**Kick-off: parcel delivery robot that rides the lifts**

Managers of apartment towers want bulky parcels taken from the lobby to the flats without a porter. We will build a self-driving carrier with a lockable load space. It calls the lift itself, over the lifts' 920 MHz radio link. The resident identifies himself and takes his parcel out. We expect to build 60 a year.

**Load and duty**
- 200 kg payload, which may all stand at one end of the load space.
- At least 300 litres, including one upright parcel of 500 × 450 × 800 mm.
- 1 m/s, ramps of 5 degrees, 8 hours on a charge.
- Empty mass about 100 kg.

**The building**
- Lift doors are 800 mm wide. Cars are 1,100 × 1,400 mm inside, and the robot must turn round in them.
- Lift sills have a 35 mm gap. Cars may stop 10 mm off level, as EN 81-20 allows.
- Corridors are 1,200 mm wide, and the load space must open fully there.
- People must see over it: 1.7 m high at most.
- The charging station offers 54.6 V DC at 5 A on two level contacts, 25 mm apart and centred 95 mm above the floor. The robot's system voltage is 48 V. A night must be enough to recharge.

**People**
- It must stop short of a person at any speed, loaded and downhill, even if its navigation fails.
- With no power, one person must be able to push it out of a lift, loaded, with 100 N at most, and the parcels must be retrievable.
- A thief with a screwdriver must not reach the parcels from outside.

**Cost and means**
Works cost should stay under €18,000. We are a general equipment builder with machining, sheet-metal, welding, printing and paint shops. Our suppliers cover castings, forgings, extrusions, mouldings, formed plastics, rubber, circuit boards and drive components.

## Design

**Turning inside a lift car**

The 1,100 mm car sets the plan. A cabinet about 820 long and 560 wide fits the parcel and the 800 mm door, but it has to turn about its own middle. With two driven wheels at mid-length, the farthest point is the cabinet's sill corner: √(372² + 243²) + 39 = 483 mm from the centre, so the turning circle is 967 mm. If I put the same wheels 300 mm back, where they would leave more room for a battery, that corner sweeps a radius of about 750 mm, and the circle no longer fits even the car's 1,400 mm. So the drive wheels sit in the middle, two casters stand near each end, and the robot steers by wheel speed alone.

**Keeping the driven wheels on the floor**

Six wheels on a rigid frame don't work: at a car 10 mm off level, the middle pair can hang in the air. Springs over the drive wheels are the usual cure. My mass sum comes to 114 kg empty and 314 kg loaded. A 5 degree ramp then takes 314 × 9.81 × sin 5° = 268 N, plus about 62 N of rolling drag, 330 N in all. At a grip of about 0.4 the drive pair needs some 800 N on it. Springs set for that would carry 800 of the empty robot's 1,118 N, and leave it teetering on two wheels.

I want the load itself to press the wheels down. On each side a rocker pivots 215 mm behind the axle and carries the drive wheel and the rear caster. A front rocker pivots 185 mm ahead and carries the front caster; its tail reaches back over the axle and pushes on the first rocker through a short shackle. The frame stands on the four pivots. With 200 kg centred 172 mm ahead of the middle and the casters trailing, the drive pair gets 26% of the 2,810 N that the frame carries, and with the load as far back it gets 34%. That is 740 N or more, and the motors and brakes, which sit right at the wheels, add some 140 N. Rubber buffers begin to touch after about 10 mm of wheel travel.

The shackle sees about 350 N with the load at the front, and 460 N when the casters have swung forward for reversing; I size for 500 N. It is 8 mm phosphor bronze and turns directly on two shoulder screws. Both rockers are 6061: the rear one, 30 mm thick, is milled from bar because it holds the axle, and the front one is cut from 20 mm plate. Their shafts turn in bronze bushes in 15 mm girders. A 6 mm bottom plate and a 3 mm deck close the girders to a box.

**Drive**

The ramp asks for 330 × 0.0825 / 2 = 13.6 N m at each 165 mm wheel. A geared motor could be smaller, but only 20 mm lies between rocker and inner girder, and the battery fills the middle. I take an outer-rotor motor inside the wheel, rated 14 N m and 40 peak, turning at 116 rpm for 1 m/s. The continuous margin is thin; the peak covers sills. The wheel's load stands 106 mm outside the rocker, so 570 N bends the axle with 60 N m. A 25 mm shank with a 12 mm bore for the leads has a section modulus of 1,450 mm³, which gives 42 MPa before shocks and the keyway's notch. A 6005 and a 6003 bearing stand either side of the stator, with the tyre's middle between them.

A spring-applied 24 N m brake sits inboard of each wheel. On the ramp a wheel must hold 268 × 0.0825 / 2 = 11 N m, so there is a factor of 2.2. A knob behind a flap in the rear cover frees both brakes by cable.

**A locker for a 1,200 mm corridor**

One door across the whole opening would swing out so far that robot and door need about 1,240 mm, too much for the corridor. Two leaves need about 900 mm. They open on one space, 692 mm wide between the jambs, 614 between the hinges and 890 high, so the large parcel still goes in.

The cabinet is a frame of sixteen sawn steel tubes under 1 mm steel sheet, with a back wall of 1.5 mm aluminium. Aluminium throughout would bring the mass down, but steel is cheaper to buy and to spot-weld, and the cost aim decides it. For the same reason nothing gets a hard mould: a €60,000 tool, written off in a year, would put €1,000 on each of 60 robots. The base covers are vacuum-formed ABS, 3 mm thick with 2.6 degrees of draft; lenses, flap and screen housing are printed. Sheet and plate are laser-cut, and that asks for constant thickness and simple bends.

Each door has a top-hat stiffener, because its single bolt is at the top and the free lower corner must not be twisted open. A 30 N magnetic catch at 317 mm from the hinge gives 9.5 N m against an estimated 3 to 7 from the seals, enough to hold the leaf against them until the motor bolt is thrown. Hinges, latches and floor hatch are screwed from inside, and the back wall is riveted. A key cylinder on the rear panel draws both bolts by cable.

A 10.1 inch touch computer with a card reader leans back 28 degrees on the roof. The lift radio sits in its plastic housing, clear of the steel.

**Seeing, stopping and power**

A 57 mm gap between base and cabinet gives two safety scanners their view, front and rear. A programmable safety relay reads them, three stop buttons, two pressure edges and both wheels' speeds. It cuts the drives and closes the brakes without the navigation computer. The field reaches 1.5 m ahead at full speed and 0.2 m at lift speed, so robot and field take 1.06 m of the 1.4 m car.

I estimate 169 W when driving loaded. A bought 48 V, 30 Ah pack holds 1,440 Wh, which is 8.5 hours. It lies low between the girders, on foam and under two straps.

Motor leads leave through the axle's bore, pass a window in the inner girder and bow behind it to take up the swing. Each cover ends in one plug with slack behind it. One harness rises through the deck to a plug under the cargo floor.

**Building and servicing it**

Each side is built as a module: rockers, motor, brake, casters and girders. Both modules go onto the bottom plate by dowels. Electronics follow, then deck, battery and covers. The welded and fitted cabinet is lowered onto four posts and bolted through its floor. Doors and latches go in while the back is open, and the back wall is riveted on last. The battery later comes out through the floor hatch and a lid in the deck.

**Against the brief**

The model that follows has no skids, no bridge plate and no turning field yet, and still mutes its rear field at the dock; these changes, the others named below, and a proven tyre grip hold up its release.

- Payload of 200 kg at either end: calculated with its centre up to 172 mm from the middle; a proof load, and a small heavy parcel right at the end, are to be tested. For that parcel the rear pivots must first move back: 200 kg centred 300 mm back puts the frame's load 200 × 300 / 286 = 210 mm back, almost over the pivots at 215 mm, and up a ramp the front casters lift. How far is to be worked out.
- Space: met, about 0.75 × 0.51 × 0.97 m = 370 litres against 300, and the parcel passes.
- Speed and ramp: 1 m/s met by calculation. The ramp takes 13.6 of the 14 N m rated; with so thin a margin and an estimated drag, it is to be tested.
- Running time: 8.5 hours estimated, to be tested.
- Empty mass: missed, 114 kg against 100. The steel cabinet, about 50 kg with its doors, is the main cause. I must ask the buyer whether 114 kg will do; an aluminium one costs more.
- Lift door: met, 585 mm wide over the safety edges; the side skids named at the end add to that, here and in the corridor, and must leave room.
- Turning in the car: the 967 mm circle fits. But when the robot stands across the 1,100 mm width, only about 118 mm are left at each end, less than the scanners' 0.2 m field, and 66 mm where a corner passes. So turning on the spot needs a field of its own, not in the model yet: a circle of 0.5 m radius about the robot's middle, which leaves 50 mm to each wall and holds the whole sweep. If somebody steps in, the corner, at 0.15 m/s, stops in about 30 mm by estimate. Toes can reach in below the scanners' view; there the robot stops only when a pressure edge touches them. The field, and how well the robot centres itself in the car, are to be tested.
- Sill gap: to be tested. I estimate 16 N m from rest, crossing slightly askew. At a grip of 0.4 it fails, with 390 N against 0.4 × 880 = 350 N, so the tyres need a proven 0.5, which my stopping estimate counts on too.
- 10 mm step: missed from rest, where the tyres may slip. Rolling at about 0.3 m/s it should pass, to be tested, so the robot needs a run-up, and after a stop there its computer must back it off 0.15 m for one. Reaching 0.3 m/s in that length takes 314 × 0.3² / (2 × 0.15) + 62 = 156 N, which the tyres hold even at a grip of 0.4.
- Corridor: met, about 900 mm with a door open.
- Height: met, 1,517 mm against 1,700.
- Charging: contacts match; 30 Ah / 5 A = 6 hours plus the final taper with the robot switched off. Left on, its 72 W take 1.5 A of that, which makes 30 / 3.5 = 8.6 hours and the taper; the buyer must say if his night is that long.
- Stopping: to be tested. My worst estimate is 1.12 m of braking and some 0.15 m before the brakes bite, 1.27 m in all, down the ramp with the load high and at the front. The rear casters then lift and the body nods onto its buffers; I accept that in an emergency stop only with skids under the bottom plate's rim that keep it from going over. Missed while docking: at up to 0.05 m/s backward the rear field is muted, and the robot stops only when its pressure edge touches someone. The rear field must stay on there, shortened and looking over the station, whose height and depth are to be checked, since a wall close behind it would stop the robot short. Missed too while turning on the spot: for toes the robot stops only at a touch, and a knee or a bag that leans in above the scanners' view can meet the cabinet's corner, which has no pressure edge. Safety sensors that watch the whole sweep, from the floor to the roof, must be added.
- Pushing by hand: about 62 N on the level, to be tested. Missed if it has stopped in the sill gap, where 16 N m a wheel mean 2 × 16 / 0.0825 = 390 N; there, and from rest at a 10 mm step, it needs a run-up or more hands. A bridge plate comes with each robot, and is laid over both before the robot is pushed out. In a low car it finds only some 700 mm between the front casters and the landing, so the push still comes to 62 + 314 × 9.81 × 10 / 700 = 106 N, and the plate's own thickness, still to be worked out, adds to that; the buyer must say if that will do, and if more hands will once it is stuck.
- Parcels without power: met by the key cylinder.
- Calling the lift and knowing the resident: radio and card reader are in the model; both are to be tested in the building.
- Screwdriver: no outside screw opens the load space; prying at the doors' free lower corners, and at the back wall's top and bottom edges, which have no rivets between the uprights, is to be tested.
- Cost: not costed yet; the sum against €18,000 is due before release. Steel sheet, no hard moulds and unpowered casters serve it.

One more weak spot: empty, the robot stands a push of only about 160 N at the roof, by estimate. Anyone leaning on it can give that, so the skids must work on every side, and at the sides stand out past the tyres, which are as wide as the plate. Their reach, their clearance over a 10 mm step and at a ramp's foot, where the floor rises 135 × tan 5° = 12 mm under the nose, and the push it then stands are to be worked out.

design.py (build123d, millimetres) builds the pieces and their assembly, and ends with product, the parts list, where each made piece names the folder of its shop programs. Its other words: bodies: what moves as one, the first standing still; joins: how the copies of a body hold; joints: a tree, each at 0 in the pose drawn; stops: copies that meet at the end of a range; loops: pins that close a linkage; rolls: how it runs on the floor; cables: drawn only; order: each copy with the way it comes from, and how far; show: about six seconds of the product at work; along: threaded on before the wire is fixed; carries: the load of its use; yearly: how many are made in a year; spec: the ratings, loads, sizes and flows of such a product; drives: what moves each axis; tools: tool points with their payload; tolerances: datums, sizes and fits that matter, by piece. Part 1 of 4:

FILE: design.py
"""Elevator-riding parcel delivery robot: a two-door steel locker on a two-wheel chassis with linked rockers.

x points forward, y to the left, z up; the origin lies on the floor between the drive wheels.
"""

import functools
import math

from build123d import *


# ---------------------------------------------------------------- standard threads (ISO 261, ISO 273)
PITCH = {3: 0.5, 4: 0.7, 5: 0.8, 6: 1.0, 8: 1.25}
CORE = {3: 2.5, 4: 3.3, 5: 4.2, 6: 5.0, 8: 6.8}
CLEAR = {3: 3.4, 4: 4.5, 5: 5.5, 6: 6.6, 8: 9.0}
CLINCH_HOLE, RIVET_NUT_HOLE, RIVET_NUT_HEAD = {3: 4.2, 4: 5.4}, 7, 8  # for clinch nuts, and for M5 rivet nuts
STOP_HOLE = 22.5  # IEC 60947-5-1 panel hole for 22 mm buttons
DOWEL, DOWEL_IN, DOWEL_TIGHT, DOWEL_FREE, DOWEL_DRILL = (6, 16), 11, 5.98, 6.03, 5.8  # ISO 2338: pressed so deep into one piece, and free in the other
DOWEL_SLOT = (8, 6.05)  # the second dowel of each pair lies in a slot that points at the first
EDGE_BREAK = 0.3  # ground onto the cut edges of the cabinet's sheets that a hand meets; too small to draw
SIGNS = (1, -1)

# ---------------------------------------------------------------- base shell
CORNER_X, CORNER_Y, CORNER_R, BOW_R = 275, 155, 125, 750  # plan at the crease: four corners, two bowed ends
BASE_Y = CORNER_Y + CORNER_R
BOW_ANGLE = math.degrees(math.asin(CORNER_Y / (BOW_R - CORNER_R)))
BOW_X = CORNER_X - (BOW_R - CORNER_R) * math.cos(math.radians(BOW_ANGLE))
SKIRT_Z, LIP_Z, CREASE_Z, BASE_Z = 24, 50, 148, 161
COVER_T, COVER_R, DRAFT, LIP, SHOULDER, RIM = 3, 2, 2.6, 3, 12, 32
ARCH_R, ARCH_Z, ARCH_RISE = 86, 82.5, 25
WINDOW = [(-150, 62), (150, 62), (174, 143), (-174, 143)]  # front opening, y and z
HEAD_LIGHT = (52, (15.5, 90), [(-72, 129), (63, 129), (77, 145), (-69, 145)])  # aim, arc of its lens, and slot (across, z)
TAIL_LIGHT = (44, (15.5, 72.5), [(-50, 129), (50, 129), (58, 145), (-58, 145)])
LIGHTS, LENS_BACK, STRIP_Z = (HEAD_LIGHT, TAIL_LIGHT), -6, 137
FLAP_X, FLAP_Z, FLAP_SIZE = 221, 93, (82, 70)
STOP_AIM, STOP_Z = 28, 88
DOCK_Z, DOCK_SIZE, BAR_PITCH, BAR_SIZE, BAR_SCREW = 95, (110, 50), 25, (90, 10, 12), 30  # dock contacts
BAR_THREAD, BAR_EDGE, TERMINAL_Y, LUG_T, LUG_REACH = 8, 1, 11, 0.8, 9.5
DOCK_X, DOCK_WALL, DOCK_SCREWS = 423, 18, [(-388, s * 40) for s in SIGNS]
VENTS, VENT_SIZE = [(s * y, DOCK_Z) for s in SIGNS for y in (85, 100, 115, 130)], (7, 50)  # rear vents
EDGE_X, EDGE_Z, EDGE_T = 125, (28, 45), 4
EDGE_LEAD, LEAD_HOLE = (80, 37), 6
PANE_Z, PANE_H, PANE_ARC, PANE_T = 101, 90, 13.9, 3
EYE_AIM, EYE_Z, EYE_R, EYE_SIZE = 8.5, 128, 741, (86, 22)
CAMERA, CAMERA_HOLES = (25, 90, 25), 45  # depth camera: deep, wide, high; two M3 holes in its back
CLEAT_X, CLEAT_Y, CLEAT_SIZE, CLEAT_SLOT = 140, 276, (40, 8, 15), (6.5, 11)
COVER_SOCKET, COVER_SOCKET_Z = (18, 20, 12), (40, 134)  # front and rear
RIM_SINK, RIM_SCREWS = 6.8, [(200, s * (BASE_Y - 24)) for s in SIGNS] + [(390, s * 85) for s in SIGNS]

# ---------------------------------------------------------------- chassis
PLATE_Z, PLATE_T, PLATE_EDGE, MOUTH = 24, 6, 0.5, 0.3  # with the chamfers on its edges, and under its tapped and reamed holes
PLATE_TOP = PLATE_Z + PLATE_T
WHEEL_WELL, PLATE_WINDOW = [(54, 148), (54, 220), (90, 220), (90, 300)], (200, 90)  # the window lies under the battery
CASTER_X, CASTER_WELL = 315, 170
CASTER_D, CASTER_H, TRAIL, CASTER_HOLES = 100, 120, 28, [(a * 30, b * 42) for a in SIGNS for b in SIGNS]
POST_X, POST_Y, POST_D, POST_FOOT, POST_THREAD, POST_SINK = 320, 210, 22, 28, 22, 18
STAY_X, STAY_D, STAY_THREAD, STAY_PILOT = 42, 12, 12, (8, 9)
DECK_T, DECK_INSET, DECK_WELL = 3, 16, [(32, 152), (32, 219.5), (66, 219.5), (66, 300)]
DECK_TOP = BASE_Z - COVER_T
DECK_Z = DECK_TOP - DECK_T
BAY_X, BAY_SIZE, BAY_LID = -10, (464, 169), (484, 204)  # the deck's opening over battery, driver and power board
SCANNER_X, SCANNER_CAN, SCANNER_HOLES = 300, (76, 22), [(a * 36, b * 36) for a in SIGNS for b in SIGNS]
DECK_PORT, PORT_D = (270, 110), 26
BRACKET_T, BRACKET_REACH, BRACKET_HOLES = 2, 30, [(-18, s * 18) for s in SIGNS]

# ---------------------------------------------------------------- girders and rockers
GIRDER_T, GIRDER_Y, FOOT_THREAD, DECK_THREAD = 15, (92.5, POST_Y), 16, 15  # inner and outer
INNER_GIRDER = [(-235, PLATE_TOP), (210, PLATE_TOP), (210, 100), (190, DECK_Z), (-160, DECK_Z), (-185, 110), (-235, 110)]
ARM_Z, ARM_TOP = 110, 132  # the outer girder's arm, which carries a post
OUTER_GIRDER = [(115, PLATE_TOP), (250, PLATE_TOP), (275, ARM_Z), (338, ARM_Z), (338, ARM_TOP), (180, ARM_TOP), (180, DECK_Z), (115, DECK_Z)]
GIRDER_WINDOWS = ([((-100, 90), (100, 66)), ((0, 83), (56, 50)), ((105, 91), (100, 72))], [((150, 108), (44, 40))])
FOOT_SCREW_X, FOOT_DOWEL_X = ((-215, -120, -30, 70, 155), (137, 208, 240)), ((-170, 120), (158, 224))
DECK_SCREW_X = ((-145, -55, 45, 180), (126, 148, 170))
PIVOT, FRONT_PIVOT, SWING = (-215, 85), (185, 55), 3
GIRDER_BORES = ([PIVOT, FRONT_PIVOT], [(-PIVOT[0], PIVOT[1]), FRONT_PIVOT])  # an outer girder is turned round to stand at the rear
ROCKER_INSIDE, ROCKER_T, FRONT_ROCKER_T, ROCKER_R = 120, 30, 20, 10
ROCKER_Y, FRONT_ROCKER_Y, ROCKER_FACE = ROCKER_INSIDE + ROCKER_T / 2, ROCKER_INSIDE + FRONT_ROCKER_T / 2, ROCKER_INSIDE + ROCKER_T
ROCKER_Z, NOSE_LOW, NOSE_HIGH, TAIL_LOW, TAIL_HIGH, SEAT_X = 50, 53, 104, 124, 148, (165, 255)
ROCKER = [(-222, 58), (-170, ROCKER_Z), (35, ROCKER_Z), (55, NOSE_LOW), (84, NOSE_LOW), (84, NOSE_HIGH), (54, NOSE_HIGH), (38, 114),
    (-78, CASTER_H), (-SEAT_X[1], CASTER_H), (-SEAT_X[1], 100)]
FRONT_ROCKER = [(-72, TAIL_LOW), (115, TAIL_LOW), (150, 95), (165, 35), (205, 35), (SEAT_X[1], 100), (SEAT_X[1], CASTER_H), (SEAT_X[0], CASTER_H),
    (SEAT_X[0], TAIL_HIGH), (35, TAIL_HIGH), (-72, 144)]
SHACKLE_X, SHACKLE_Z, SHACKLE_W, SHACKLE_T = -60, (68, 134), 20, 8
SHOULDER_SCREW, SHOULDER_THREAD, SHOULDER_HEAD, SHOULDER_SEAT = (10, 12), (8, 13), (16, 7), 3.5  # ISO 7379; its shoulder sits so deep in the rocker
PAD_HALF, PAD_T, PAD_THREAD = [(-42, 54), (42, 54), (145, 15)], 12, 20
PAD_SCREW_X, PAD_DOWEL_X = (77, 117), (97, 135)  # from the caster's swivel toward the axle
SHAFT_D, SHAFT_SEAT, JOURNAL, JOURNAL_PLAY, END_PLAY = 30, 24, 16, 0.06, 0.3
BUSH_D, BUSH_FLANGE, PRESS = 20, (28, 2), 0.04
BUFFER, BUFFER_X, BUFFER_THREAD = (20, 10), 68, 8
CABLE_STOP, CABLE_STOP_X, CABLE_STOP_T, STOP_SCREW_X, STOP_THREAD = (44, 52, 25), -82, 3, (-102, -118), 12  # long, wide, high
ADJUSTER, ADJUSTER_NUT = (6, 26, 9, 10), 3  # thread and its length, cup and its length

# ---------------------------------------------------------------- hub motor: z runs outward from the shell's mouth
WHEEL_D, TYRE_Y, TYRE_W, CAP_D, SPOKE_PAIRS = 165, 230, 52, 121, 5
AXLE_Z = WHEEL_D / 2
HUB_Y, SHELL_D, SHELL_BORE, SHELL_FLOOR, SHELL_FACE, BOSS_D, BOSS_Z = 206, 128, 110, 65, 72, 46, 77.5
INNER_BEARING, OUTER_BEARING, WAVE_GAP = (25, 47, 12), (17, 35, 10), 0.6  # 6005 and 6003, with C4 clearance for their tight seats
LID_T, LID_SEAT, LID_THREAD, NOSE_D, NOSE_FLATS, NOSE_Z = 5, -14, 10, 48, 40, (-30, -18)
LID_SCREWS = [(59.5 * math.cos(math.radians(a)), 59.5 * math.sin(math.radians(a))) for a in range(0, 360, 60)]
STACK_Z, STATOR_D, STATOR_BORE, STATOR_HUB, SLOTS, POLES = (10, 58), 99.6, 22, (26, 56), 27, 30
ENCODER_RING, ENCODER_SEAT, ENCODER_GAP = (58, 70, 2), -1, 1
BRAKE_Z = ROCKER_FACE - HUB_Y
NUT_Z = BRAKE_Z - ROCKER_T
AXLE_END, AXLE_THREAD, AXLE_NUT = NUT_Z - 11, (24, 1.5, 12), (38, 7)
AXLE_COLLAR, AXLE_NECK, AXLE_BORE, AXLE_BORE_END, LEAD_SLOT, SLEEVE_D = 31, 28, 12, 16, (10, 4, 24), 30
KEY, KEY_DEPTH, KEY_RISE = (6, 25), 3.5, 2.8  # DIN 6885 A 6 x 6 x 25
KEYS_AT = [(STATOR_BORE, sum(STATOR_HUB) / 2), (INNER_BEARING[0], BRAKE_Z - 13.5)]  # seat and place: in the stator, and in the rocker
BRAKE_D, BRAKE_RING, BRAKE_LEVER = 124, (96, 6), 54
LEVER_Y, LEVER_Z = ROCKER_FACE + BRAKE_RING[1] / 2, AXLE_Z + BRAKE_LEVER  # where the release cable pulls
BRAKE_SCREWS = [(a * 27, b * 24) for a in SIGNS for b in SIGNS]

# ---------------------------------------------------------------- electrics in the base
BATTERY, BATTERY_X, BATTERY_PLAY, TRAY_T, TRAY_H, TRAY_SCREW = (320, 124, 95), -75, 0.5, 1.5, 20, 146
PAD_SIZE, PAD_X, PAD_SQUEEZE, STRAP_X, STRAP_SCREW = (24, 116, 8), 120, 2.5, 55, 76
BATTERY_Z = PLATE_TOP + TRAY_T + PAD_SIZE[2] - PAD_SQUEEZE
SERVICE_Y, SERVICE_W, SERVICE_SCREWS = -266, 92, [(s * 30, 14) for s in SIGNS]
BREAKER_AT, BREAKER_SIZE, INLET_AT, RELEASE_AT, RELEASE_D, MAGNET_Z = (-24, 102), (15, 34), (-24, 70), (24, 93), 28, (70, 116)
EAR, EAR_T = 6, 2.5  # screw centre beyond a unit's case, and the ear's thickness
UNITS = {  # middle of the foot, case, and the axis that its two ears lie on
    "Servo driver": ((111, 0, PLATE_TOP), (34, 140, 92), "y"),
    "Computer": ((294, 0, PLATE_TOP), (120, 86, 65), "x"),
    "Contactor": ((128, -176, PLATE_TOP), (56, 44, 52), "x"),
    "Precharge resistor": ((76, -182, PLATE_TOP), (16, 34, 16), "y"),
    "Converter": ((143, -238, PLATE_TOP), (74, 32, 70), "x"),
    "Safety relay": ((258, -243, PLATE_TOP), (100, 45, 70), "x"),
    "Inertial unit": ((136, 172, PLATE_TOP), (40, 50, 18), "x"),
}
SOCKETS = {  # keyed sockets: place on the case, and the way they face
    "Servo driver": [((0, y, 92), (0, 0, 1)) for y in (56, 40, -56, -40, -24, -8, 8, 24)] + [((10, -70, 70), (0, -1, 0))],
    "Computer": [((x, y, 65), (0, 0, 1)) for y in (32, -32) for x in (-42, -14, 14, 42)] + [((-50, 43, z), (0, 1, 0)) for z in (19, 50)],
    "Contactor": [((0, 22, 7), (0, 1, 0)), ((-20, -10, 52), (0, 0, 1)), ((20, -10, 52), (0, 0, 1)), ((-28, -14, 44), (-1, 0, 0)), ((20, 12, 52), (0, 0, 1))],
    "Precharge resistor": [((0, -8, 16), (0, 0, 1))],
    "Converter": [((x, 0, 70), (0, 0, 1)) for x in (16, -4)],
    "Safety relay": [((7 * k - 42, 10 * SIGNS[k % 2], 70), (0, 0, 1)) for k in range(13)],
    "Inertial unit": [((0, 0, 18), (0, 0, 1))],
    "Battery": [((-126, -20, 108), (0, -1, 0)), ((-145, -20, 108), (0, -1, 0)), ((-155, 0, 108), (-1, 0, 0))],  # load, charging socket, dock
}
SOCKET_H, PLUG_H = 6, 16
BOARD, BOARD_R, BOARD_HOLES, BOARD_LIFT = (80, 120, 1.6), 3, [(a * 35, b * 55) for a in SIGNS for b in SIGNS], 10
POWER_BOARD_X = 180
PLUGS = {2: "Two-pole plug", 3: "Three-pole plug", 4: "Board plug", 6: "Six-pole plug", 8: "Eight-pole plug"}  # on a board, each kind of lead has its own size
POWER_PLUGS = [(-30, -40, 4), (-30, -18, 8), (-30, 6, 2), (-30, 30, 2), (30, -38, 3), (30, -14, 3), (30, 12, 6), (30, 38, 6)]  # x, y and poles
LOCK_PLUGS = [(-30, -30, 2), (-30, 0, 2), (-30, 30, 6), (30, -30, 4), (30, 0, 4), (30, 30, 3)]

# ---------------------------------------------------------------- cabinet
CAB_X, CAB_Y, CAB_R = 409, 280, 37
CAB_Z, SILL_H, ROOF_Z, ROOF_RIM = 218, 22, 1251, 40
FLOOR_T, RAIL_T, WALL_T = 2, 1.5, 1
FLOOR_Z = CAB_Z + SILL_H
TUBE, BEARER = (25, 25, 1.5, 2), (30, 20, 2, 3)  # wide, high, wall, corner
JAMB_X = 346
FRAME_X, FRAME_Y, SKIN_X = JAMB_X + TUBE[0], CAB_Y - WALL_T, JAMB_X + 2  # the end panels lap the uprights as far as SKIN_X
UPRIGHT_X, UPRIGHT_Y, INSIDE_Y = JAMB_X + TUBE[0] / 2, FRAME_Y - TUBE[0] / 2, FRAME_Y - TUBE[0]
RAIL_Z = ROOF_Z - WALL_T - TUBE[1]
WALL_H, PANEL_H = RAIL_Z - FLOOR_Z, ROOF_Z - WALL_T - CAB_Z
LINING_X = CAB_X - WALL_T
RIB_Y, ACCESS_D, INLET_D, INLET_AIM, FLOOR_INLET = 125, 16, 20.5, 150, (391, 40)
HATCH, HATCH_SCREW, FINGER_HOLE = (510, 2 * RIB_Y), (225, 118), 20
BACK_T, BACK_Z, BACK_FLANGE, BACK_RIVET_Z = 1.5, (241, 1209), 20, (280, 577, 874, 1171)
RIVET_D, RIVET_HEAD, RIVET_HOLES = 4.8, 14, (4.9, 8, 6)  # holes in upright, end panel and back wall
WALL_RIB = (30, 24, 14, 2 * JAMB_X - 4)  # crown, depth, foot, length
UPPER_STOP_Z, RESET_Y, KEY_Y = 1120, 60, -100  # on the rear panel, within the base's outline
ROOF_STOP_X = 290  # a stop button that is reached from the front and from the doors
PORT_Z, PORT_SIZE, PORT_R, PORT_TILT, PORT_BACK, PORT_EYE = 957, (90, 70), 3, 30, 50, (78, 18)
PORT_WALL, PORT_PLAY = 3, 0.6
DUCT_Y, DUCT_DEPTH, DUCT_FOOT, DUCT_T, DUCT_Z, STUD_Z = 70, 62, 22, 1.5, (242, 1200), (300, 700, 1140)
STUD_HEAD, STUD_L, LOCK_BOARD_Z = (12, 1.5), 6, 1110
RISER_MOUNTS = [(s * 56, z) for s in SIGNS for z in (450, 800)]  # cable mounts on the front panel
RAIL_MOUNTS = [(x, 1213) for x in (270, 200, 0, -250)]  # and on the latch rail
ROOF_BEAM = (80, 20, 3)  # wide, high, thick
UNDER_ROOF = ROOF_Z - WALL_T - ROOF_BEAM[2]

# ---------------------------------------------------------------- doors
DOOR_T, DOOR_DEPTH, DOOR_X, DOOR_Z = 1, 19, (1.5, 342.5), (242.5, 1208)
HINGE_X, HINGE_Y, HINGE_Z, HINGE_SCREW, DOOR_SWING = 333.5, 8 - CAB_Y, (350, 720, 1090), 16, 110
STIFFENER, STIFFENER_X, STIFFENER_Z = (170, 14, 12, 900), 190, 712  # crown, depth, foot, length
HINGE_FOOT, LEAF_T = 64, 3  # the stiffener's foot on the hinge side, and the hinge leaves that are welded onto it
PULL_X, PULL_Z, PULL_FACE, PULL_WINDOW, PULL_EDGE = 46, 1120, (52, 84, 2), (29, 58), 0.8
PULL_BODY, PULL_HOLLOW, PULL_SCREW, PULL_THREAD = (46, 76, 14), (42, 58, 13), 33.5, 8
CLAMP_T = 1.5
CLAMP_Z = -PULL_BODY[2] - CLAMP_T
LATCH_X, LATCH_Z, LATCH_SCREW, LATCH_CASE, BOLT_Y, THROW = 66, 1178, 19, (-21, 60), -240, 20
STRIKER_X, STRIKER_H, STRIKER_BAR, STRIKER_WINDOW = 40, 26, 12, (14, 16)
LATCH_RAIL, LATCH_RAIL_Z, LATCH_RAIL_T, SEAL, SWITCH_X, SWITCH_D = 330, 1146, 2, (12, 10), 175, 10
CATCH_X, CATCH, CATCH_NUT, KEEPER = 16, (12, 34), (17, 4), (20, 2)
DOOR_MAGNET = (6, 3)  # lets the reed switch drop while the striker's bar still blocks the bolt

# ---------------------------------------------------------------- screen
SCREEN, SCREEN_R, SCREEN_TILT, SCREEN_FOOT = (164, 250, 52), 14, 28, (-269, 1297)
GLASS, VIEW_AREA, READER_SLOT = (155, 241, 2), (135.5, 216.5), (58, 14)
MODULE = (143, 229, 7)  # outline of a 10.1 inch 16:10 panel
NECK_W, NECK_Y, NECK_FACE = 70, (-215, -165), 75
NECK_BOLTS = [(a * 25, y) for a in SIGNS for y in (-205, -175)]
NECK_SCREWS = [(a * 20, s) for a in SIGNS for s in (40, 75)]  # across, and up the housing's back
NECK_BORE, NECK_BORE_Y, NECK_DEPTH, NECK_SOCKET_AT = 22, -195, (12, 10), (-150, 1236)  # the bore passes the plug of the screen's leads
SCREEN_WALL, SCREEN_BACK, BACK_LEDGE, NECK_PAD = 4, (146, 232), (4, 3), (100, 120, 8)  # the back is thicker where the neck holds it
BACK_R, BACK_GAP = 5, 0.6  # the back's corners, and its gap all round in the housing, for two painted prints
BACK_SCREWS, INSERT = [(a * 62, b * 105) for a in SIGNS for b in SIGNS], (6, 8)
RADIO, RADIO_UP, SPEAKER_UP = (50, 24, 12), 84, 40


# ================================================================ features that many pieces share
UP, DOWN = (0, 0, 1), (0, 0, -1)
CUT = Mode.SUBTRACT
ON_FACE = (Align.CENTER, Align.CENTER, Align.MIN)


def facing(at, way):
    """A place whose z axis points the given way."""
    return Location(Plane(at, z_dir=way))


def block(xs, ys, zs, mode=Mode.ADD):
    with Locations((min(xs), min(ys), min(zs))):
        Box(*(abs(b - a) for a, b in (xs, ys, zs)), align=Align.MIN, mode=mode)


def rod(points, way, d, length, mode=Mode.ADD):
    with Locations(*(facing(p, way) for p in points)):
        Cylinder(d / 2, length, align=ON_FACE, mode=mode)


def bore(points, way, d, depth):
    rod(points, way, d, depth, CUT)


def tapped(points, way, d, depth):
    """Blind threads, drilled two pitches deeper than they are tapped."""
    bore(points, way, d, depth)
    bore(points, way, CORE[d], depth + 2 * PITCH[d])


def dowel_seats(points, way):
    """Blind holes, drilled a little deeper than they are reamed."""
    bore(points, way, DOWEL_TIGHT, DOWEL_IN + 1)
    bore(points, way, DOWEL_DRILL, DOWEL_IN + 2.5)


def dowel_slots(points, t):
    """Through slots along x: they clock a piece, and take up the scatter in its dowels' distance."""
    extrude(pad(DOWEL_SLOT, DOWEL_SLOT[1] / 2, at=points), t, mode=CUT)


def level(points, z):
    return [(x, y, z) for x, y in points]


def both_ends(points):
    """Points of the front half, and their twins half a turn round."""
    return [(s * x, s * y) for s in SIGNS for x, y in points]


def both_sides(xs, y):
    """Points along the left side, and then along the right."""
    return [(x, s * y) for s in SIGNS for x in xs]


def outline(corners, plane=Plane.XY, r=0, shrink=0):
    with BuildSketch(plane) as sketch:
        with BuildLine():
            Polyline(*corners, close=True)
        make_face()
        if shrink:
            offset(amount=-shrink, kind=Kind.INTERSECTION)
        if r:
            fillet(sketch.vertices(), r)
    return sketch.sketch


def pad(size, r, plane=Plane.XY, at=((0, 0),)):
    """Rectangles with round corners; full slots where r is half the width."""
    with BuildSketch(plane) as sketch:
        with Locations(*at):
            if 2 * r < min(size[:2]):
                RectangleRounded(*size[:2], r)
            else:
                SlotOverall(max(size[:2]), min(size[:2]), rotation=90 * (size[1] > size[0]))
    return sketch.sketch


def turned(profile):
    """Revolves diameters and heights about z."""
    revolve(outline([(d / 2, z) for d, z in profile], Plane.XZ), Axis.Z)


def beside(corners, distance):
    """The corners of a parallel line, to the left of the given one."""
    points = [Vector(*c) for c in corners]
    left = [Vector(a.Y - b.Y, b.X - a.X).normalized() for a, b in zip(points, points[1:])]
    moved = [p + (m + n) * (distance / (1 + m.dot(n))) for p, m, n in zip(points, left[:1] + left, left + left[-1:])]
    return [(p.X, p.Y) for p in moved]


def bent(corners, t, plane, r=None):
    """The section of a folded sheet that lies to the left of a line; the inner radius is r, or one thickness."""
    r, sides = r or t, []
    for depth in (0, t):
        points = [Vector(*c) for c in beside(corners, depth)]
        edges, at = [], points[0]
        for a, p, b in zip(points, points[1:], points[2:]):
            u, v = (p - a).normalized(), (b - p).normalized()
            setback = (r + t - depth if u.cross(v).Z > 0 else r + depth) * math.tan(math.acos(u.dot(v)) / 2)
            edges += [Edge.make_line(at, p - u * setback), Edge.make_tangent_arc(p - u * setback, u, p + v * setback)]
            at = p + v * setback
        sides.append(edges + [Edge.make_line(at, points[-1])])
    ends = [Edge.make_line(sides[0][k] @ e, sides[1][k] @ e) for k, e in ((0, 0), (-1, 1))]
    return plane * Face(Wire(sides[0] + sides[1] + ends))


def hat(inside, height, foot, t, plane):
    """A top-hat section that stands on its feet: half its inner width, its inner height, and where its feet end."""
    return bent([(-foot, 0), (-inside, 0), (-inside, height), (inside, height), (inside, 0), (foot, 0)], t, plane)


def tube(section, length):
    """Square or rectangular tube along x."""
    w, h, wall, r = section
    extrude(pad((w, h), r, Plane.YZ), length / 2, both=True)
    extrude(pad((w - 2 * wall, h - 2 * wall), r - wall, Plane.YZ), length / 2, both=True, mode=CUT)


def plan(grow):
    """The base's outline, grown by so much."""
    r, a = CORNER_R + grow, math.radians(BOW_ANGLE)
    x, y = CORNER_X + r * math.cos(a), CORNER_Y + r * math.sin(a)
    with BuildSketch() as sketch:
        with BuildLine():
            for s in SIGNS:
                Line((-s * CORNER_X, -s * (CORNER_Y + r)), (s * CORNER_X, -s * (CORNER_Y + r)))
                RadiusArc((s * CORNER_X, -s * (CORNER_Y + r)), (s * x, -s * y), -r)
                RadiusArc((s * x, -s * y), (s * x, s * y), -(BOW_R + grow))
                RadiusArc((s * x, s * y), (s * CORNER_X, s * (CORNER_Y + r)), -r)
        make_face()
    return sketch.sketch


def radial(centre, angle, r=0):
    """An upright plane whose x runs outward from a centre, and starts r from it."""
    out = Vector(math.cos(math.radians(angle)), math.sin(math.radians(angle)))
    return Plane(Vector(*centre) + out * r, x_dir=out, z_dir=out.cross(Vector(UP)))


def around(section, start):
    """Runs a section (x outward, y up) round the front half of the base, from x = start on one side to the other."""
    for s in SIGNS:
        extrude(radial((start, 0), s * 90, BASE_Y) * section, CORNER_X - start, dir=(1, 0, 0))
        corner = (CORNER_X, s * CORNER_Y)
        revolve(radial(corner, s * 90, CORNER_R) * section, Axis((*corner, 0), (0, 0, -s)), 90 - BOW_ANGLE)
    revolve(radial((BOW_X, 0), -BOW_ANGLE, BOW_R) * section, Axis((BOW_X, 0, 0), UP), 2 * BOW_ANGLE)


def flare(z):
    """How far the skirt stands outside the crease at that height."""
    return (CREASE_Z - z) * math.tan(math.radians(DRAFT)) + LIP * (z <= LIP_Z)


def ears(name):
    """A bought unit's two screw holes, about the middle of its foot."""
    _, (x, y, _), axis = UNITS[name]
    return [(s * (x / 2 + EAR), 0) if axis == "x" else (0, s * (y / 2 + EAR)) for s in SIGNS]


# ================================================================ places
SKIRT = [(flare(z), z) for z in (SKIRT_Z, LIP_Z, LIP_Z + LIP, CREASE_Z)] + [(-SHOULDER, BASE_Z), (-RIM, BASE_Z)]
HALVES = [Rot(0, 0, 0), Rot(0, 0, 180)]  # front and rear, or left and right
HUBS = [half * Pos(0, HUB_Y, AXLE_Z) * Rot(-90, 0, 0) for half in HALVES]
CASTERS = both_sides([CASTER_X], FRONT_ROCKER_Y) + both_sides([-CASTER_X], ROCKER_Y)
PADS = [Pos(x, y, CASTER_H) * Rot(0, 0, 180 * (x > 0)) for x, y in CASTERS]
POSTS = both_ends([(POST_X, s * POST_Y) for s in SIGNS])
STAYS = both_ends([(STAY_X, POST_Y)])
CLEATS = both_ends([(CLEAT_X, s * CLEAT_Y) for s in SIGNS])
BUFFERS = both_sides([BUFFER_X], ROCKER_Y)
FOOT_SCREWS, FOOT_DOWELS, DECK_SCREWS = ([both_sides(inner, GIRDER_Y[0]), both_ends(both_sides(outer, GIRDER_Y[1]))] for inner, outer in (FOOT_SCREW_X, FOOT_DOWEL_X, DECK_SCREW_X))
PLATE_DOWELS, PLATE_SLOTS = (sum(FOOT_DOWELS, [])[k::2] for k in (0, 1))  # a hole and a slot for each girder
ADJUSTERS = [facing((CABLE_STOP_X, s * LEVER_Y, LEVER_Z), (-1, 0, 0)) for s in SIGNS]
EYES = [Pos(BOW_X, 0, 0) * Rot(0, 0, s * EYE_AIM) * Pos(EYE_R - CAMERA[0], 0, 0) for s in SIGNS]  # the cameras' backs
BRACKET_SCREWS = [tuple((eye * Pos(*p)).position)[:2] for eye in EYES for p in BRACKET_HOLES]
PANE_R = (BOW_R + flare(PANE_Z)) / math.cos(math.radians(DRAFT)) - COVER_T - 0.15
PANE_AT = Pos(BOW_X + BOW_R + flare(PANE_Z), 0, PANE_Z) * Rot(0, -DRAFT, 0) * Pos(-COVER_T - 0.15, 0, 0)
PANE_EYES = [Pos(-PANE_R, 0, EYE_Z - PANE_Z + 0.4) * Rot(0, 0, s * EYE_AIM) * Pos(PANE_R, 0, 0) for s in SIGNS]
STRIPS = [half * Pos(CORNER_X, s * CORNER_Y, STRIP_Z) * Rot(0, 0, s * light[0]) for half, light in zip(HALVES, LIGHTS) for s in SIGNS]
REAR_STOP_AT = Pos(-CORNER_X, -CORNER_Y, 0) * Rot(0, 0, 180 + STOP_AIM) * Pos(CORNER_R + flare(STOP_Z), 0, STOP_Z) * Rot(0, 90 - DRAFT, 0)
UPPER_STOP_AT = Pos(-CAB_X, 0, UPPER_STOP_Z) * Rot(0, -90, 0)
ROOF_STOP_AT = Pos(ROOF_STOP_X, 0, ROOF_Z)
RESET_AT, KEY_AT = (Pos(0, y, 0) * UPPER_STOP_AT for y in (RESET_Y, KEY_Y))
COVER_SOCKETS = [half * Pos(BOW_X + BOW_R + flare(z) - COVER_T - 0.15, 0, z) * Rot(0, -DRAFT, 0) for half, z in zip(HALVES, COVER_SOCKET_Z)]
SERVICE_AT = Pos(-FLAP_X, SERVICE_Y, 0) * Rot(90, 0, 0)
BARS = [Location(Plane((BAR_SIZE[2] - 4 - DOCK_X, 0, DOCK_Z + s * BAR_PITCH / 2), x_dir=(0, 1, 0), z_dir=(-1, 0, 0))) for s in SIGNS]
STRAP_SCREWS = both_sides([BATTERY_X + s * STRAP_X for s in SIGNS], STRAP_SCREW)
TRAY_SCREWS = [(BATTERY_X + s * TRAY_SCREW, 0) for s in SIGNS]
UNIT_SCREWS = [(at[0] + x, at[1] + y) for name, (at, _, _) in UNITS.items() for x, y in ears(name)]
POWER_BOARD_AT = Pos(POWER_BOARD_X, 0, PLATE_TOP + BOARD_LIFT)
LOCK_BOARD_AT = Pos(LINING_X - BOARD_LIFT, 0, LOCK_BOARD_Z) * Rot(0, -90, 0)
INLET_AT_FLOOR = Pos(*FLOOR_INLET, FLOOR_Z - FLOOR_T) * Rot(0, 0, INLET_AIM) * Rot(180, 0, 0)
PORT_AT = Pos(LINING_X, 0, PORT_Z)
PORT_FACE = Pos(-4, 0, PORT_SIZE[1] / 2) * Rot(0, PORT_TILT, 0) * Pos(0, 0, -PORT_BACK / 2)  # the recess's back wall
PORT_CAMERA = PORT_FACE * Pos(-PORT_WALL - PORT_PLAY - CAMERA[0], 0, 0)  # the upper camera's back
SCREEN_AT = Pos(0, *SCREEN_FOOT) * Rot(90 - SCREEN_TILT, 0, 0) * Pos(0, SCREEN[1] / 2, 0)
NECK_FACE_AT = SCREEN_AT * Pos(0, -SCREEN[1] / 2, -SCREEN[2])
NECK_SOCKET = Pos(ROOF_BEAM[0] / 2 - ROOF_BEAM[2], *NECK_SOCKET_AT)
SCREEN_BACK_AT = SCREEN_AT * Pos(0, 0, -SCREEN[2])
HINGES = [Pos(s * HINGE_X, HINGE_Y, z) * Rot(0, 90 - 90 * s, 0) for s in SIGNS for z in HINGE_Z]
HINGE_HOLE_Z = [z + s * HINGE_SCREW for z in HINGE_Z for s in SIGNS]
PULLS = [Pos(s * PULL_X, -CAB_Y, PULL_Z) * Rot(90, 0, 0) for s in SIGNS]
LATCHES = [Pos(s * LATCH_X, LATCH_RAIL_T - INSIDE_Y, LATCH_Z) * Rot(0, 90 - 90 * s, 0) for s in SIGNS]
LATCH_HOLES = [(a * LATCH_X, LATCH_Z + b * LATCH_SCREW) for a in SIGNS for b in SIGNS]
HATCH_SCREWS = both_sides([s * HATCH_SCREW[0] for s in SIGNS], HATCH_SCREW[1])
STUDS = [(s * (DUCT_Y + DUCT_FOOT / 2 + 2), z) for s in SIGNS for z in STUD_Z]
BACK_RIVETS = [(s * UPRIGHT_X, z) for s in SIGNS for z in BACK_RIVET_Z]
PLATE_THREADS = {
    6: BUFFERS,
    5: STRAP_SCREWS + TRAY_SCREWS + DOCK_SCREWS,
    4: UNIT_SCREWS + [(x - FLAP_X, SERVICE_Y + y) for x, y in SERVICE_SCREWS],
    3: [(POWER_BOARD_X + x, y) for x, y in BOARD_HOLES],
}
FOOT_SINK = 13.5


# ================================================================ chassis
def wheel_wells(corners, t):
    for s in SIGNS:
        extrude(outline([(x, s * y) for x, y in corners] + [(-x, s * y) for x, y in reversed(corners)], r=5), t, dir=UP, mode=CUT)


def sunk(points, way, d, head, depth):
    """Clearance holes for countersunk screws whose heads face the given way."""
    with Locations(*(facing(p, way) for p in points)):
        CounterSinkHole(CLEAR[d] / 2, head / 2, depth, 90)


def plate_blank():
    with BuildPart() as part:
        extrude(plan(3), PLATE_T, dir=UP)
        wheel_wells(WHEEL_WELL, PLATE_T)
        bore(level(CASTERS, 0), UP, CASTER_WELL, PLATE_T)
        extrude(pad(PLATE_WINDOW, 15, at=[(BATTERY_X, 0)]), PLATE_T, mode=CUT)
    return part.part


def make_bottom_plate():
    """With the deck it closes the girders to a box, and it spreads the heat of driver and computer."""
    with BuildPart() as part:
        add(plate_blank())
        dowel_slots(PLATE_SLOTS, PLATE_T)
        chamfer(part.faces().filter_by(Plane.XY).edges(), PLATE_EDGE)
        sunk(level(sum(FOOT_SCREWS, []), 0), DOWN, 6, FOOT_SINK, PLATE_T)
        for d, points in (*PLATE_THREADS.items(), (DOWEL_FREE, PLATE_DOWELS), (DOWEL_TIGHT, CLEATS)):
            with Locations(*(facing(p, DOWN) for p in level(points, 0))):
                CounterSinkHole(d / 2, d / 2 + MOUTH, PLATE_T, 90)
    return part.part


def girder_windows(k):
    return [pad(size, 12, Plane.XZ, [middle]) for middle, size in GIRDER_WINDOWS[k]]


def seat_bore(at, d, t):
    """A bore through a plate that stands along x, with a lead-in on both faces."""
    with Locations(*(facing((at[0], s * t / 2, at[1]), (0, s, 0)) for s in SIGNS)):
        CounterSinkHole(d / 2, d / 2 + 0.5, t, 90)


def girder(k, corners):
    """What the inner (0) and the outer girder (1) share: bores for the bushes, windows for the leads, and a foot and top for plate and deck."""
    extrude(outline(corners, Plane.XZ), GIRDER_T / 2, both=True)
    for window_ in girder_windows(k):
        extrude(window_, GIRDER_T, both=True, mode=CUT)
    for at in GIRDER_BORES[k]:
        seat_bore(at, BUSH_D, GIRDER_T)
    tapped([(x, 0, PLATE_TOP) for x in FOOT_SCREW_X[k]], UP, 6, FOOT_THREAD)
    dowel_seats([(x, 0, PLATE_TOP) for x in FOOT_DOWEL_X[k]], UP)
    tapped([(x, 0, DECK_Z) for x in DECK_SCREW_X[k]], DOWN, 5, DECK_THREAD)


def make_inner_girder():
    """Runs from the pivot of one rocker to that of the other."""
    with BuildPart() as part:
        girder(0, INNER_GIRDER)
    return part.part


def make_outer_girder():
    """Brings a post's load to a rocker's pivot. One piece serves all four corners: its low bore takes the bush at the front, its high one at the rear."""
    with BuildPart() as part:
        girder(1, OUTER_GIRDER)
        bore([(POST_X, 0, ARM_Z)], UP, CLEAR[8], ARM_TOP - ARM_Z)
    return part.part


POST_SHOULDER, POST_TOP = DECK_Z - ARM_TOP, CAB_Z - ARM_TOP
POST_PROFILE = [(POST_FOOT - 1, 0), (POST_FOOT, 0.5), (POST_FOOT, POST_SHOULDER), (POST_D, POST_SHOULDER), (POST_D, POST_TOP - 1), (POST_D - 2, POST_TOP)]


def make_post():
    """Carries the cabinet down to an outer girder; the deck lies on its shoulder."""
    with BuildPart() as part:
        turned([(0, 0), *POST_PROFILE, (0, POST_TOP)])
        tapped([(0, 0, 0)], UP, 8, POST_THREAD)
        tapped([(0, 0, POST_TOP)], DOWN, 8, POST_THREAD)
    return part.part


STAY_TOP = CAB_Z - DECK_TOP
STAY_PROFILE = [(STAY_D - 1, 0), (STAY_D, 0.5), (STAY_D, STAY_TOP), (STAY_PILOT[0], STAY_TOP), (STAY_PILOT[0], STAY_TOP + 4), (3, STAY_TOP + STAY_PILOT[1])]


def make_stay():
    """Props a bearer's middle from the deck, beside the wheel; its pilot leads the cabinet onto the posts."""
    with BuildPart() as part:
        turned([(0, 0), *STAY_PROFILE, (0, STAY_PROFILE[-1][1])])
        tapped([(0, 0, 0)], UP, 5, STAY_THREAD)
    return part.part


def make_deck():
    with BuildPart() as part:
        extrude(plan(-DECK_INSET), DECK_T, dir=UP)
        wheel_wells(DECK_WELL, DECK_T)
        extrude(pad(BAY_SIZE, 8, at=[(BAY_X, 0)]), DECK_T, mode=CUT)
        scanners = both_ends([(SCANNER_X + x, y) for x, y in SCANNER_HOLES])
        for points, d in ((POSTS, POST_D + 1), (STAYS + sum(DECK_SCREWS, []), CLEAR[5]), (BRACKET_SCREWS, CLEAR[4]), (scanners, CLEAR[3]),
                          (both_ends([(SCANNER_X, 0)]), SCANNER_CAN[0] + 1), (both_ends(RIM_SCREWS), CLINCH_HOLE[3]), ([DECK_PORT], PORT_D)):
            bore(level(points, 0), UP, d, DECK_T)
    return part.part


def make_deck_lid():
    """Comes out through the cargo floor's hatch, and bares the battery and the plugs of driver and power board."""
    with BuildPart() as part:
        extrude(pad(BAY_LID, 10, at=[(BAY_X, 0)]), DECK_T)
        bore(level(DECK_SCREWS[0], 0), UP, CLEAR[5], DECK_T)
    return part.part


def make_battery_tray():
    """A pan that the battery is lowered into."""
    x, y, edge = *(size / 2 + BATTERY_PLAY + TRAY_T for size in BATTERY[:2]), 2 * TRAY_T
    with BuildPart() as part:
        extrude(bent([(-x, TRAY_H), (-x, 0), (x, 0), (x, TRAY_H)], TRAY_T, Plane.XZ), y - edge, both=True)
        extrude(bent([(-y, TRAY_H), (-y, 0), (y, 0), (y, TRAY_H)], TRAY_T, Plane.YZ), x - edge, both=True)
        bore([(s * TRAY_SCREW, 0, 0) for s in SIGNS], UP, CLEAR[5], TRAY_T)
    return part.part


def make_battery_pad():
    """Foam, stuck to the tray; the straps' screws draw the battery down into it, which takes up 1 mm either way in the pack's height."""
    with BuildPart() as part:
        extrude(pad(PAD_SIZE, 4), PAD_SIZE[2])
    return part.part


def make_battery_strap():
    inside = BATTERY[1] / 2 + BATTERY_PLAY + TRAY_T + 0.5
    with BuildPart() as part:
        extrude(hat(inside, BATTERY_Z + BATTERY[2] - PLATE_TOP, STRAP_SCREW + 7.5, TRAY_T, Plane.YZ), 12, both=True)
        bore([(0, s * STRAP_SCREW, 0) for s in SIGNS], UP, CLEAR[5], TRAY_T)
    return part.part


def make_camera_bracket():
    """Hangs under the deck."""
    eye = EYE_Z - DECK_Z
    with BuildPart() as part:
        extrude(bent([(0, eye - 10), (0, 0), (-BRACKET_REACH, 0)], BRACKET_T, Plane.XZ), 30, both=True)
        bore(level(BRACKET_HOLES, 0), DOWN, CLINCH_HOLE[4], BRACKET_T)
        bore([(0, s * CAMERA_HOLES / 2, eye) for s in SIGNS], (-1, 0, 0), CLEAR[3], BRACKET_T)
    return part.part


def make_service_bracket():
    """Holds the main breaker, the charging socket and the brake release behind the flap."""
    with BuildPart() as part:
        extrude(bent([(0, 100), (0, 0), (22, 0)], BRACKET_T, Plane.YZ), SERVICE_W / 2, both=True)
        bore(level(SERVICE_SCREWS, 0), UP, CLEAR[4], BRACKET_T)
        for (x, z), d in ((INLET_AT, 16), (RELEASE_AT, RELEASE_D + 0.5)):
            bore([(x, 0, z - PLATE_TOP)], (0, 1, 0), d, BRACKET_T)
        x, z = BREAKER_AT[0], BREAKER_AT[1] - PLATE_TOP
        block([x + s * BREAKER_SIZE[0] / 2 for s in SIGNS], (0, BRACKET_T), [z + s * BREAKER_SIZE[1] / 2 for s in SIGNS], CUT)
    return part.part


def make_contact_block():
    """Insulates the two dock bars; its nose looks out through the rear cover, and two windows let the lugs lie on the bare bars."""
    z, half = DOCK_Z - PLATE_TOP, DOCK_SIZE[0] / 2
    bars = [(0, z + s * BAR_PITCH / 2) for s in SIGNS]
    with BuildPart() as part:
        extrude(pad(DOCK_SIZE, 6, Plane.YZ, [(0, z)]), DOCK_WALL)
        block((DOCK_WALL - 8, DOCK_WALL), (-half, half), (0, z))
        block((DOCK_WALL - 8, 46), (-half, half), (0, 8))
        extrude(outline([(DOCK_WALL, 8), (46, 8), (DOCK_WALL, z)], Plane.XZ), 4, both=True)
        extrude(pad((BAR_SIZE[0] + 0.5, BAR_SIZE[1] + 0.5), 6, Plane.YZ, bars), BAR_SIZE[2] - 4, mode=CUT)
        extrude(pad((19, BAR_SIZE[1] + 0.5), 4, Plane.YZ, [(TERMINAL_Y + 4, h) for _, h in bars]), DOCK_WALL, mode=CUT)
        bore([(0, s * BAR_SCREW, h) for _, h in bars for s in SIGNS], (1, 0, 0), CLEAR[4], DOCK_WALL)
        bore([(x + DOCK_X, y, 0) for x, y in DOCK_SCREWS], UP, CLEAR[5], 8)
    return part.part


def make_contact_bar():
    with BuildPart() as part:
        extrude(pad(BAR_SIZE, 5), BAR_SIZE[2])
        chamfer(part.faces().sort_by(Axis.Z)[-1].edges(), BAR_EDGE)
        tapped([(x, 0, 0) for x in (-BAR_SCREW, TERMINAL_Y, BAR_SCREW)], UP, 4, BAR_THREAD)
    return part.part


def make_board():
    """The power board and the lock board share one outline."""
    with BuildPart() as part:
        extrude(pad(BOARD, BOARD_R), BOARD[2])
        bore(level(BOARD_HOLES, 0), UP, 3.2, BOARD[2])
    return part.part


def make_power_board():
    return make_board()


def make_lock_board():
    return make_board()


# ================================================================ rockers
def rocker_outline():
    return outline(ROCKER, Plane.XZ, ROCKER_R)


def front_rocker_outline(stock=0):
    """The seat of the caster pad keeps sharp corners, and may stand so much higher."""
    with BuildSketch(Plane.XZ) as sketch:
        Polygon(*((x, z + stock * (z == CASTER_H)) for x, z in FRONT_ROCKER), align=None)
        fillet([v for v in sketch.vertices() if abs(v.Y - CASTER_H - stock) > 0.1], ROCKER_R - 2)
    return sketch.sketch


def pad_seat(end):
    """The screws and the dowels of a caster pad; end is 1 at the front."""
    return ([(end * (CASTER_X - x), 0, CASTER_H) for x in xs] for xs in (PAD_SCREW_X, PAD_DOWEL_X))


def rocker_holes(end, t, pivot, pin_z):
    """What both rockers have: the shaft's seat, the thread for the shackle's screw with a seat on each face, and the holes for the caster pad."""
    threads, dowels = pad_seat(end)
    seat_bore(pivot, SHAFT_SEAT, t)
    bore([(SHACKLE_X, -t / 2, pin_z)], (0, 1, 0), SHOULDER_THREAD[0], t)
    for s in SIGNS:
        bore([(SHACKLE_X, s * t / 2, pin_z)], (0, -s, 0), SHOULDER_SCREW[0], SHOULDER_SEAT)
    tapped(threads, DOWN, 8, PAD_THREAD)
    dowel_seats(dowels, DOWN)


def make_rocker():
    """Carries a drive wheel at its front and a caster at its rear, and its nose swings between two buffers; the same piece serves left and right."""
    half, seat = ROCKER_T / 2, INNER_BEARING[0]
    with BuildPart() as part:
        extrude(rocker_outline(), half, both=True)
        rocker_holes(-1, ROCKER_T, PIVOT, SHACKLE_Z[0])
        seat_bore((0, AXLE_Z), seat, ROCKER_T)
        block((-KEY[0] / 2, KEY[0] / 2), (-half, half), (AXLE_Z, AXLE_Z + seat / 2 + KEY_RISE), CUT)
        bore([(x, -half, AXLE_Z + z) for x, z in BRAKE_SCREWS], (0, 1, 0), CLEAR[5], ROCKER_T)
        tapped([(x, 0, CASTER_H) for x in STOP_SCREW_X], DOWN, 5, STOP_THREAD)
    return part.part


def make_front_rocker():
    """Carries a front caster; its tail reaches over the axle, and presses the drive wheel down through the shackle."""
    with BuildPart() as part:
        extrude(front_rocker_outline(), FRONT_ROCKER_T / 2, both=True)
        rocker_holes(1, FRONT_ROCKER_T, FRONT_PIVOT, SHACKLE_Z[1])
        tapped([(BUFFER_X, 0, TAIL_LOW)], UP, 6, BUFFER_THREAD)
    return part.part


SHACKLE_EYES = [(0, z - SHACKLE_Z[0]) for z in SHACKLE_Z]


def make_shackle():
    """Turns, greased, on two shoulder screws, with 0.5 of end play."""
    length = SHACKLE_EYES[1][1]
    with BuildPart() as part:
        extrude(pad((SHACKLE_W, length + SHACKLE_W), SHACKLE_W / 2, at=[(0, length / 2)]), SHACKLE_T)
        bore(level(SHACKLE_EYES, 0), UP, SHOULDER_SCREW[0], SHACKLE_T)
    return part.part


def make_caster_pad():
    """Its origin lies over the caster's swivel."""
    with BuildPart() as part:
        extrude(outline(PAD_HALF + [(x, -y) for x, y in reversed(PAD_HALF)], r=6), PAD_T, dir=UP)
        bore(level(CASTER_HOLES, 0), UP, 8, PAD_T)
        sunk([(x, 0, PAD_T) for x in PAD_SCREW_X], UP, 8, POST_SINK, PAD_T)
        bore([(PAD_DOWEL_X[0], 0, 0)], UP, DOWEL_FREE, PAD_T)
        dowel_slots([(PAD_DOWEL_X[1], 0)], PAD_T)
    return part.part


def make_cable_stop():
    """Holds the sheath of a release cable in line with the brake's lever; it has a hole for the left side and one for the right."""
    length, wide, high = CABLE_STOP
    with BuildPart() as part:
        extrude(bent([(-length, 0), (0, 0), (0, high)], CABLE_STOP_T, Plane.XZ), wide / 2, both=True)
        bore([(x - CABLE_STOP_X, 0, 0) for x in STOP_SCREW_X], UP, CLEAR[5], CABLE_STOP_T)
        bore([(0, s * (LEVER_Y - ROCKER_Y), LEVER_Z - CASTER_H) for s in SIGNS], (-1, 0, 0), CLEAR[ADJUSTER[0]], CABLE_STOP_T)
    return part.part

BUSH_PROFILE = [(BUSH_D - 0.56, GIRDER_T - 0.2), (BUSH_D + PRESS, GIRDER_T - 1.2), (BUSH_D + PRESS, 0), (BUSH_FLANGE[0], 0), (BUSH_FLANGE[0], -BUSH_FLANGE[1])]


def make_bush():
    """Pressed into a girder; its flange takes the side thrust."""
    with BuildPart() as part:
        turned([(JOURNAL, BUSH_PROFILE[0][1]), *BUSH_PROFILE, (JOURNAL, BUSH_PROFILE[-1][1])])
    return part.part


def shaft_profile(t):
    """The shaft of a rocker so thick, from its inner end; z = 0 is the rocker's outer face."""
    ends = [y - s * GIRDER_T / 2 - ROCKER_INSIDE - t for y, s in zip(GIRDER_Y, SIGNS)]
    shoulders = [end + s * (GIRDER_T + BUSH_FLANGE[1] + END_PLAY) for end, s in zip(ends, SIGNS)]
    journal = JOURNAL - JOURNAL_PLAY
    return [
        (journal - 2, ends[0]), (journal, ends[0] + 2), (journal, shoulders[0]),
        (SHAFT_SEAT - 0.5, shoulders[0]), (SHAFT_SEAT - 0.5, -t - 1), (SHAFT_SEAT + PRESS, -t), (SHAFT_SEAT + PRESS, 0),
        (SHAFT_D, 0), (SHAFT_D, shoulders[1]), (journal, shoulders[1]), (journal, ends[1] - 2), (journal - 2, ends[1]),
    ]


def shaft(t):
    """Pressed into its rocker up to the shoulder; it turns, greased, in a bush in each girder."""
    profile = shaft_profile(t)
    with BuildPart() as part:
        turned([(0, profile[0][1]), *profile, (0, profile[-1][1])])
    return part.part


def make_pivot_shaft():
    return shaft(ROCKER_T)


def make_front_shaft():
    return shaft(FRONT_ROCKER_T)


def make_buffer():
    with BuildPart() as part:
        rod([(0, 0, 0)], UP, *BUFFER)
        fillet(part.faces().sort_by(Axis.Z)[-1].edges(), 3)
        rod([(0, 0, 0)], DOWN, 6, PLATE_T)
    return part.part


# ================================================================ hub motor
# The inner rings stand still, and slide onto g6 seats; the outer rings turn, and are pressed into R6 bores, which still grip when the aluminium is warm.
SEAT, BORE_SEAT = 0.02, 0.037
AXLE_SHOULDER, AXLE_TIP, SHANK = LID_SEAT + INNER_BEARING[2], SHELL_FLOOR + OUTER_BEARING[2], INNER_BEARING[0] - 0.04
AXLE_PROFILE = [
    (AXLE_THREAD[0] - 2, AXLE_END), (AXLE_THREAD[0], AXLE_END + 1), (AXLE_THREAD[0], NUT_Z + 3.4), (SHANK, NUT_Z + 3.9), (SHANK, LID_SEAT - 2),
    (INNER_BEARING[0] - SEAT, LID_SEAT - 1), (INNER_BEARING[0] - SEAT, AXLE_SHOULDER), (AXLE_COLLAR, AXLE_SHOULDER), (AXLE_COLLAR, 0),
    (AXLE_NECK, 0), (AXLE_NECK, STATOR_HUB[0] - 0.5), (AXLE_NECK - 1, STATOR_HUB[0]),
    (STATOR_BORE + 0.03, STATOR_HUB[0]), (STATOR_BORE + 0.03, SHELL_FLOOR - WAVE_GAP - 0.5), (STATOR_BORE - 0.47, SHELL_FLOOR - WAVE_GAP),
    (OUTER_BEARING[0] - SEAT, SHELL_FLOOR - WAVE_GAP), (OUTER_BEARING[0] - SEAT, AXLE_TIP - 1), (OUTER_BEARING[0] - 1.5, AXLE_TIP),
]
SHELL_OUTSIDE = [(SHELL_D - 1, 0), (SHELL_D, 0.5), (SHELL_D, SHELL_FACE - 4), (SHELL_D - 2, SHELL_FACE - 3), (CAP_D, SHELL_FACE - 3),
    (CAP_D, SHELL_FACE), (BOSS_D, SHELL_FACE), (BOSS_D, BOSS_Z - 0.5), (BOSS_D - 1, BOSS_Z)]
SHELL_INSIDE = [
    (SHELL_BORE + 1, 0), (SHELL_BORE, 0.5), (SHELL_BORE, STACK_Z[1] + 1), (SHELL_BORE - 6, STACK_Z[1] + 1), (SHELL_BORE - 6, SHELL_FLOOR),
    (OUTER_BEARING[1] + 1, SHELL_FLOOR), (OUTER_BEARING[1] - BORE_SEAT, SHELL_FLOOR + 0.5), (OUTER_BEARING[1] - BORE_SEAT, AXLE_TIP), (30, AXLE_TIP), (30, BOSS_Z),
]
LID_OUTSIDE = [(NOSE_D - 1, NOSE_Z[0]), (NOSE_D, NOSE_Z[0] + 0.5), (NOSE_D, NOSE_Z[1]), (58, NOSE_Z[1]), (58, -LID_T), (SHELL_D - 1, -LID_T),
    (SHELL_D, 0.5 - LID_T), (SHELL_D, 0), (SHELL_BORE - 0.12, 0), (SHELL_BORE - 0.12, 2.5), (SHELL_BORE - 1, 3)]
LID_INSIDE = [(100, 3), (100, 0), (ENCODER_RING[1] + 0.06, 0), (ENCODER_RING[1] + 0.06, ENCODER_SEAT), (INNER_BEARING[1] + 1, ENCODER_SEAT),
    (INNER_BEARING[1] - BORE_SEAT, ENCODER_SEAT - 0.5), (INNER_BEARING[1] - BORE_SEAT, LID_SEAT), (41, LID_SEAT), (41, LID_SEAT - 1),
    (SLEEVE_D + 2, LID_SEAT - 1), (SLEEVE_D + 2, NOSE_Z[0])]


def axle_slot():
    width, start, end = LEAD_SLOT
    return pad((width, end - start), width / 2, Plane.XZ, [(0, (start + end) / 2)])


def axle_keyway(seat, z):
    return pad(KEY, KEY[0] / 2, Plane.XZ.offset(seat / 2 - KEY_DEPTH), [(0, z)])


def make_axle():
    """Keyed in the rocker; its nut draws collar, lid bearing and sleeve against the rocker's face. The motor's leads leave through its bore."""
    with BuildPart() as part:
        turned([(AXLE_BORE, AXLE_END), *AXLE_PROFILE, (0, AXLE_TIP), (0, AXLE_BORE_END + 0.3 * AXLE_BORE), (AXLE_BORE, AXLE_BORE_END)])
        extrude(axle_slot(), AXLE_COLLAR, mode=CUT)
        for seat, z in KEYS_AT:
            extrude(axle_keyway(seat, z), KEY[0], mode=CUT)
    return part.part


SLEEVE_BORE, SLEEVE_L = INNER_BEARING[0] + 0.1, LID_SEAT - BRAKE_Z


def make_axle_sleeve():
    with BuildPart() as part:
        turned([(SLEEVE_BORE, 0), (SLEEVE_D, 0), (SLEEVE_D, SLEEVE_L), (SLEEVE_BORE + 1, SLEEVE_L), (SLEEVE_BORE, SLEEVE_L - 0.5)])
    return part.part


def make_wheel_shell():
    with BuildPart() as part:
        turned(SHELL_OUTSIDE + SHELL_INSIDE[::-1])
        tapped(level(LID_SCREWS, 0), UP, 4, LID_THREAD)
    return part.part


def make_wheel_lid():
    """Shuts the shell, centres the inner bearing and the encoder ring, and drives the brake disc by two flats."""
    with BuildPart() as part:
        turned(LID_OUTSIDE + LID_INSIDE)
        bore(level(LID_SCREWS, 0), DOWN, CLEAR[4], LID_T)
        for s in SIGNS:
            block((s * NOSE_FLATS / 2, s * NOSE_D), (-NOSE_D, NOSE_D), (NOSE_Z[0], NOSE_Z[1] - 2), CUT)
    return part.part


def make_hub_cap():
    r, top = CAP_D / 2, 10
    with BuildPart() as part:
        with BuildSketch(Plane.XZ):
            with BuildLine():
                Polyline((r, 3), (r, 0), (0, 0), (0, top + 1), (8, top + 1), (10, top), (45, top - 1))
                RadiusArc((45, top - 1), (r, 3), 30)
            make_face()
        revolve(axis=Axis.Z)
        bore([(0, 0, 0)], UP, BOSS_D + 0.3, BOSS_Z - SHELL_FACE + 0.3)
        with BuildSketch():
            Circle(44)
            Circle(11, mode=CUT)
            with PolarLocations(0, SPOKE_PAIRS, 18):
                for s in SIGNS:
                    with Locations((27, s * 6)):
                        Rectangle(44, 4, rotation=s * 10, mode=CUT)
        extrude(amount=2 * top, mode=CUT)
    return part.part
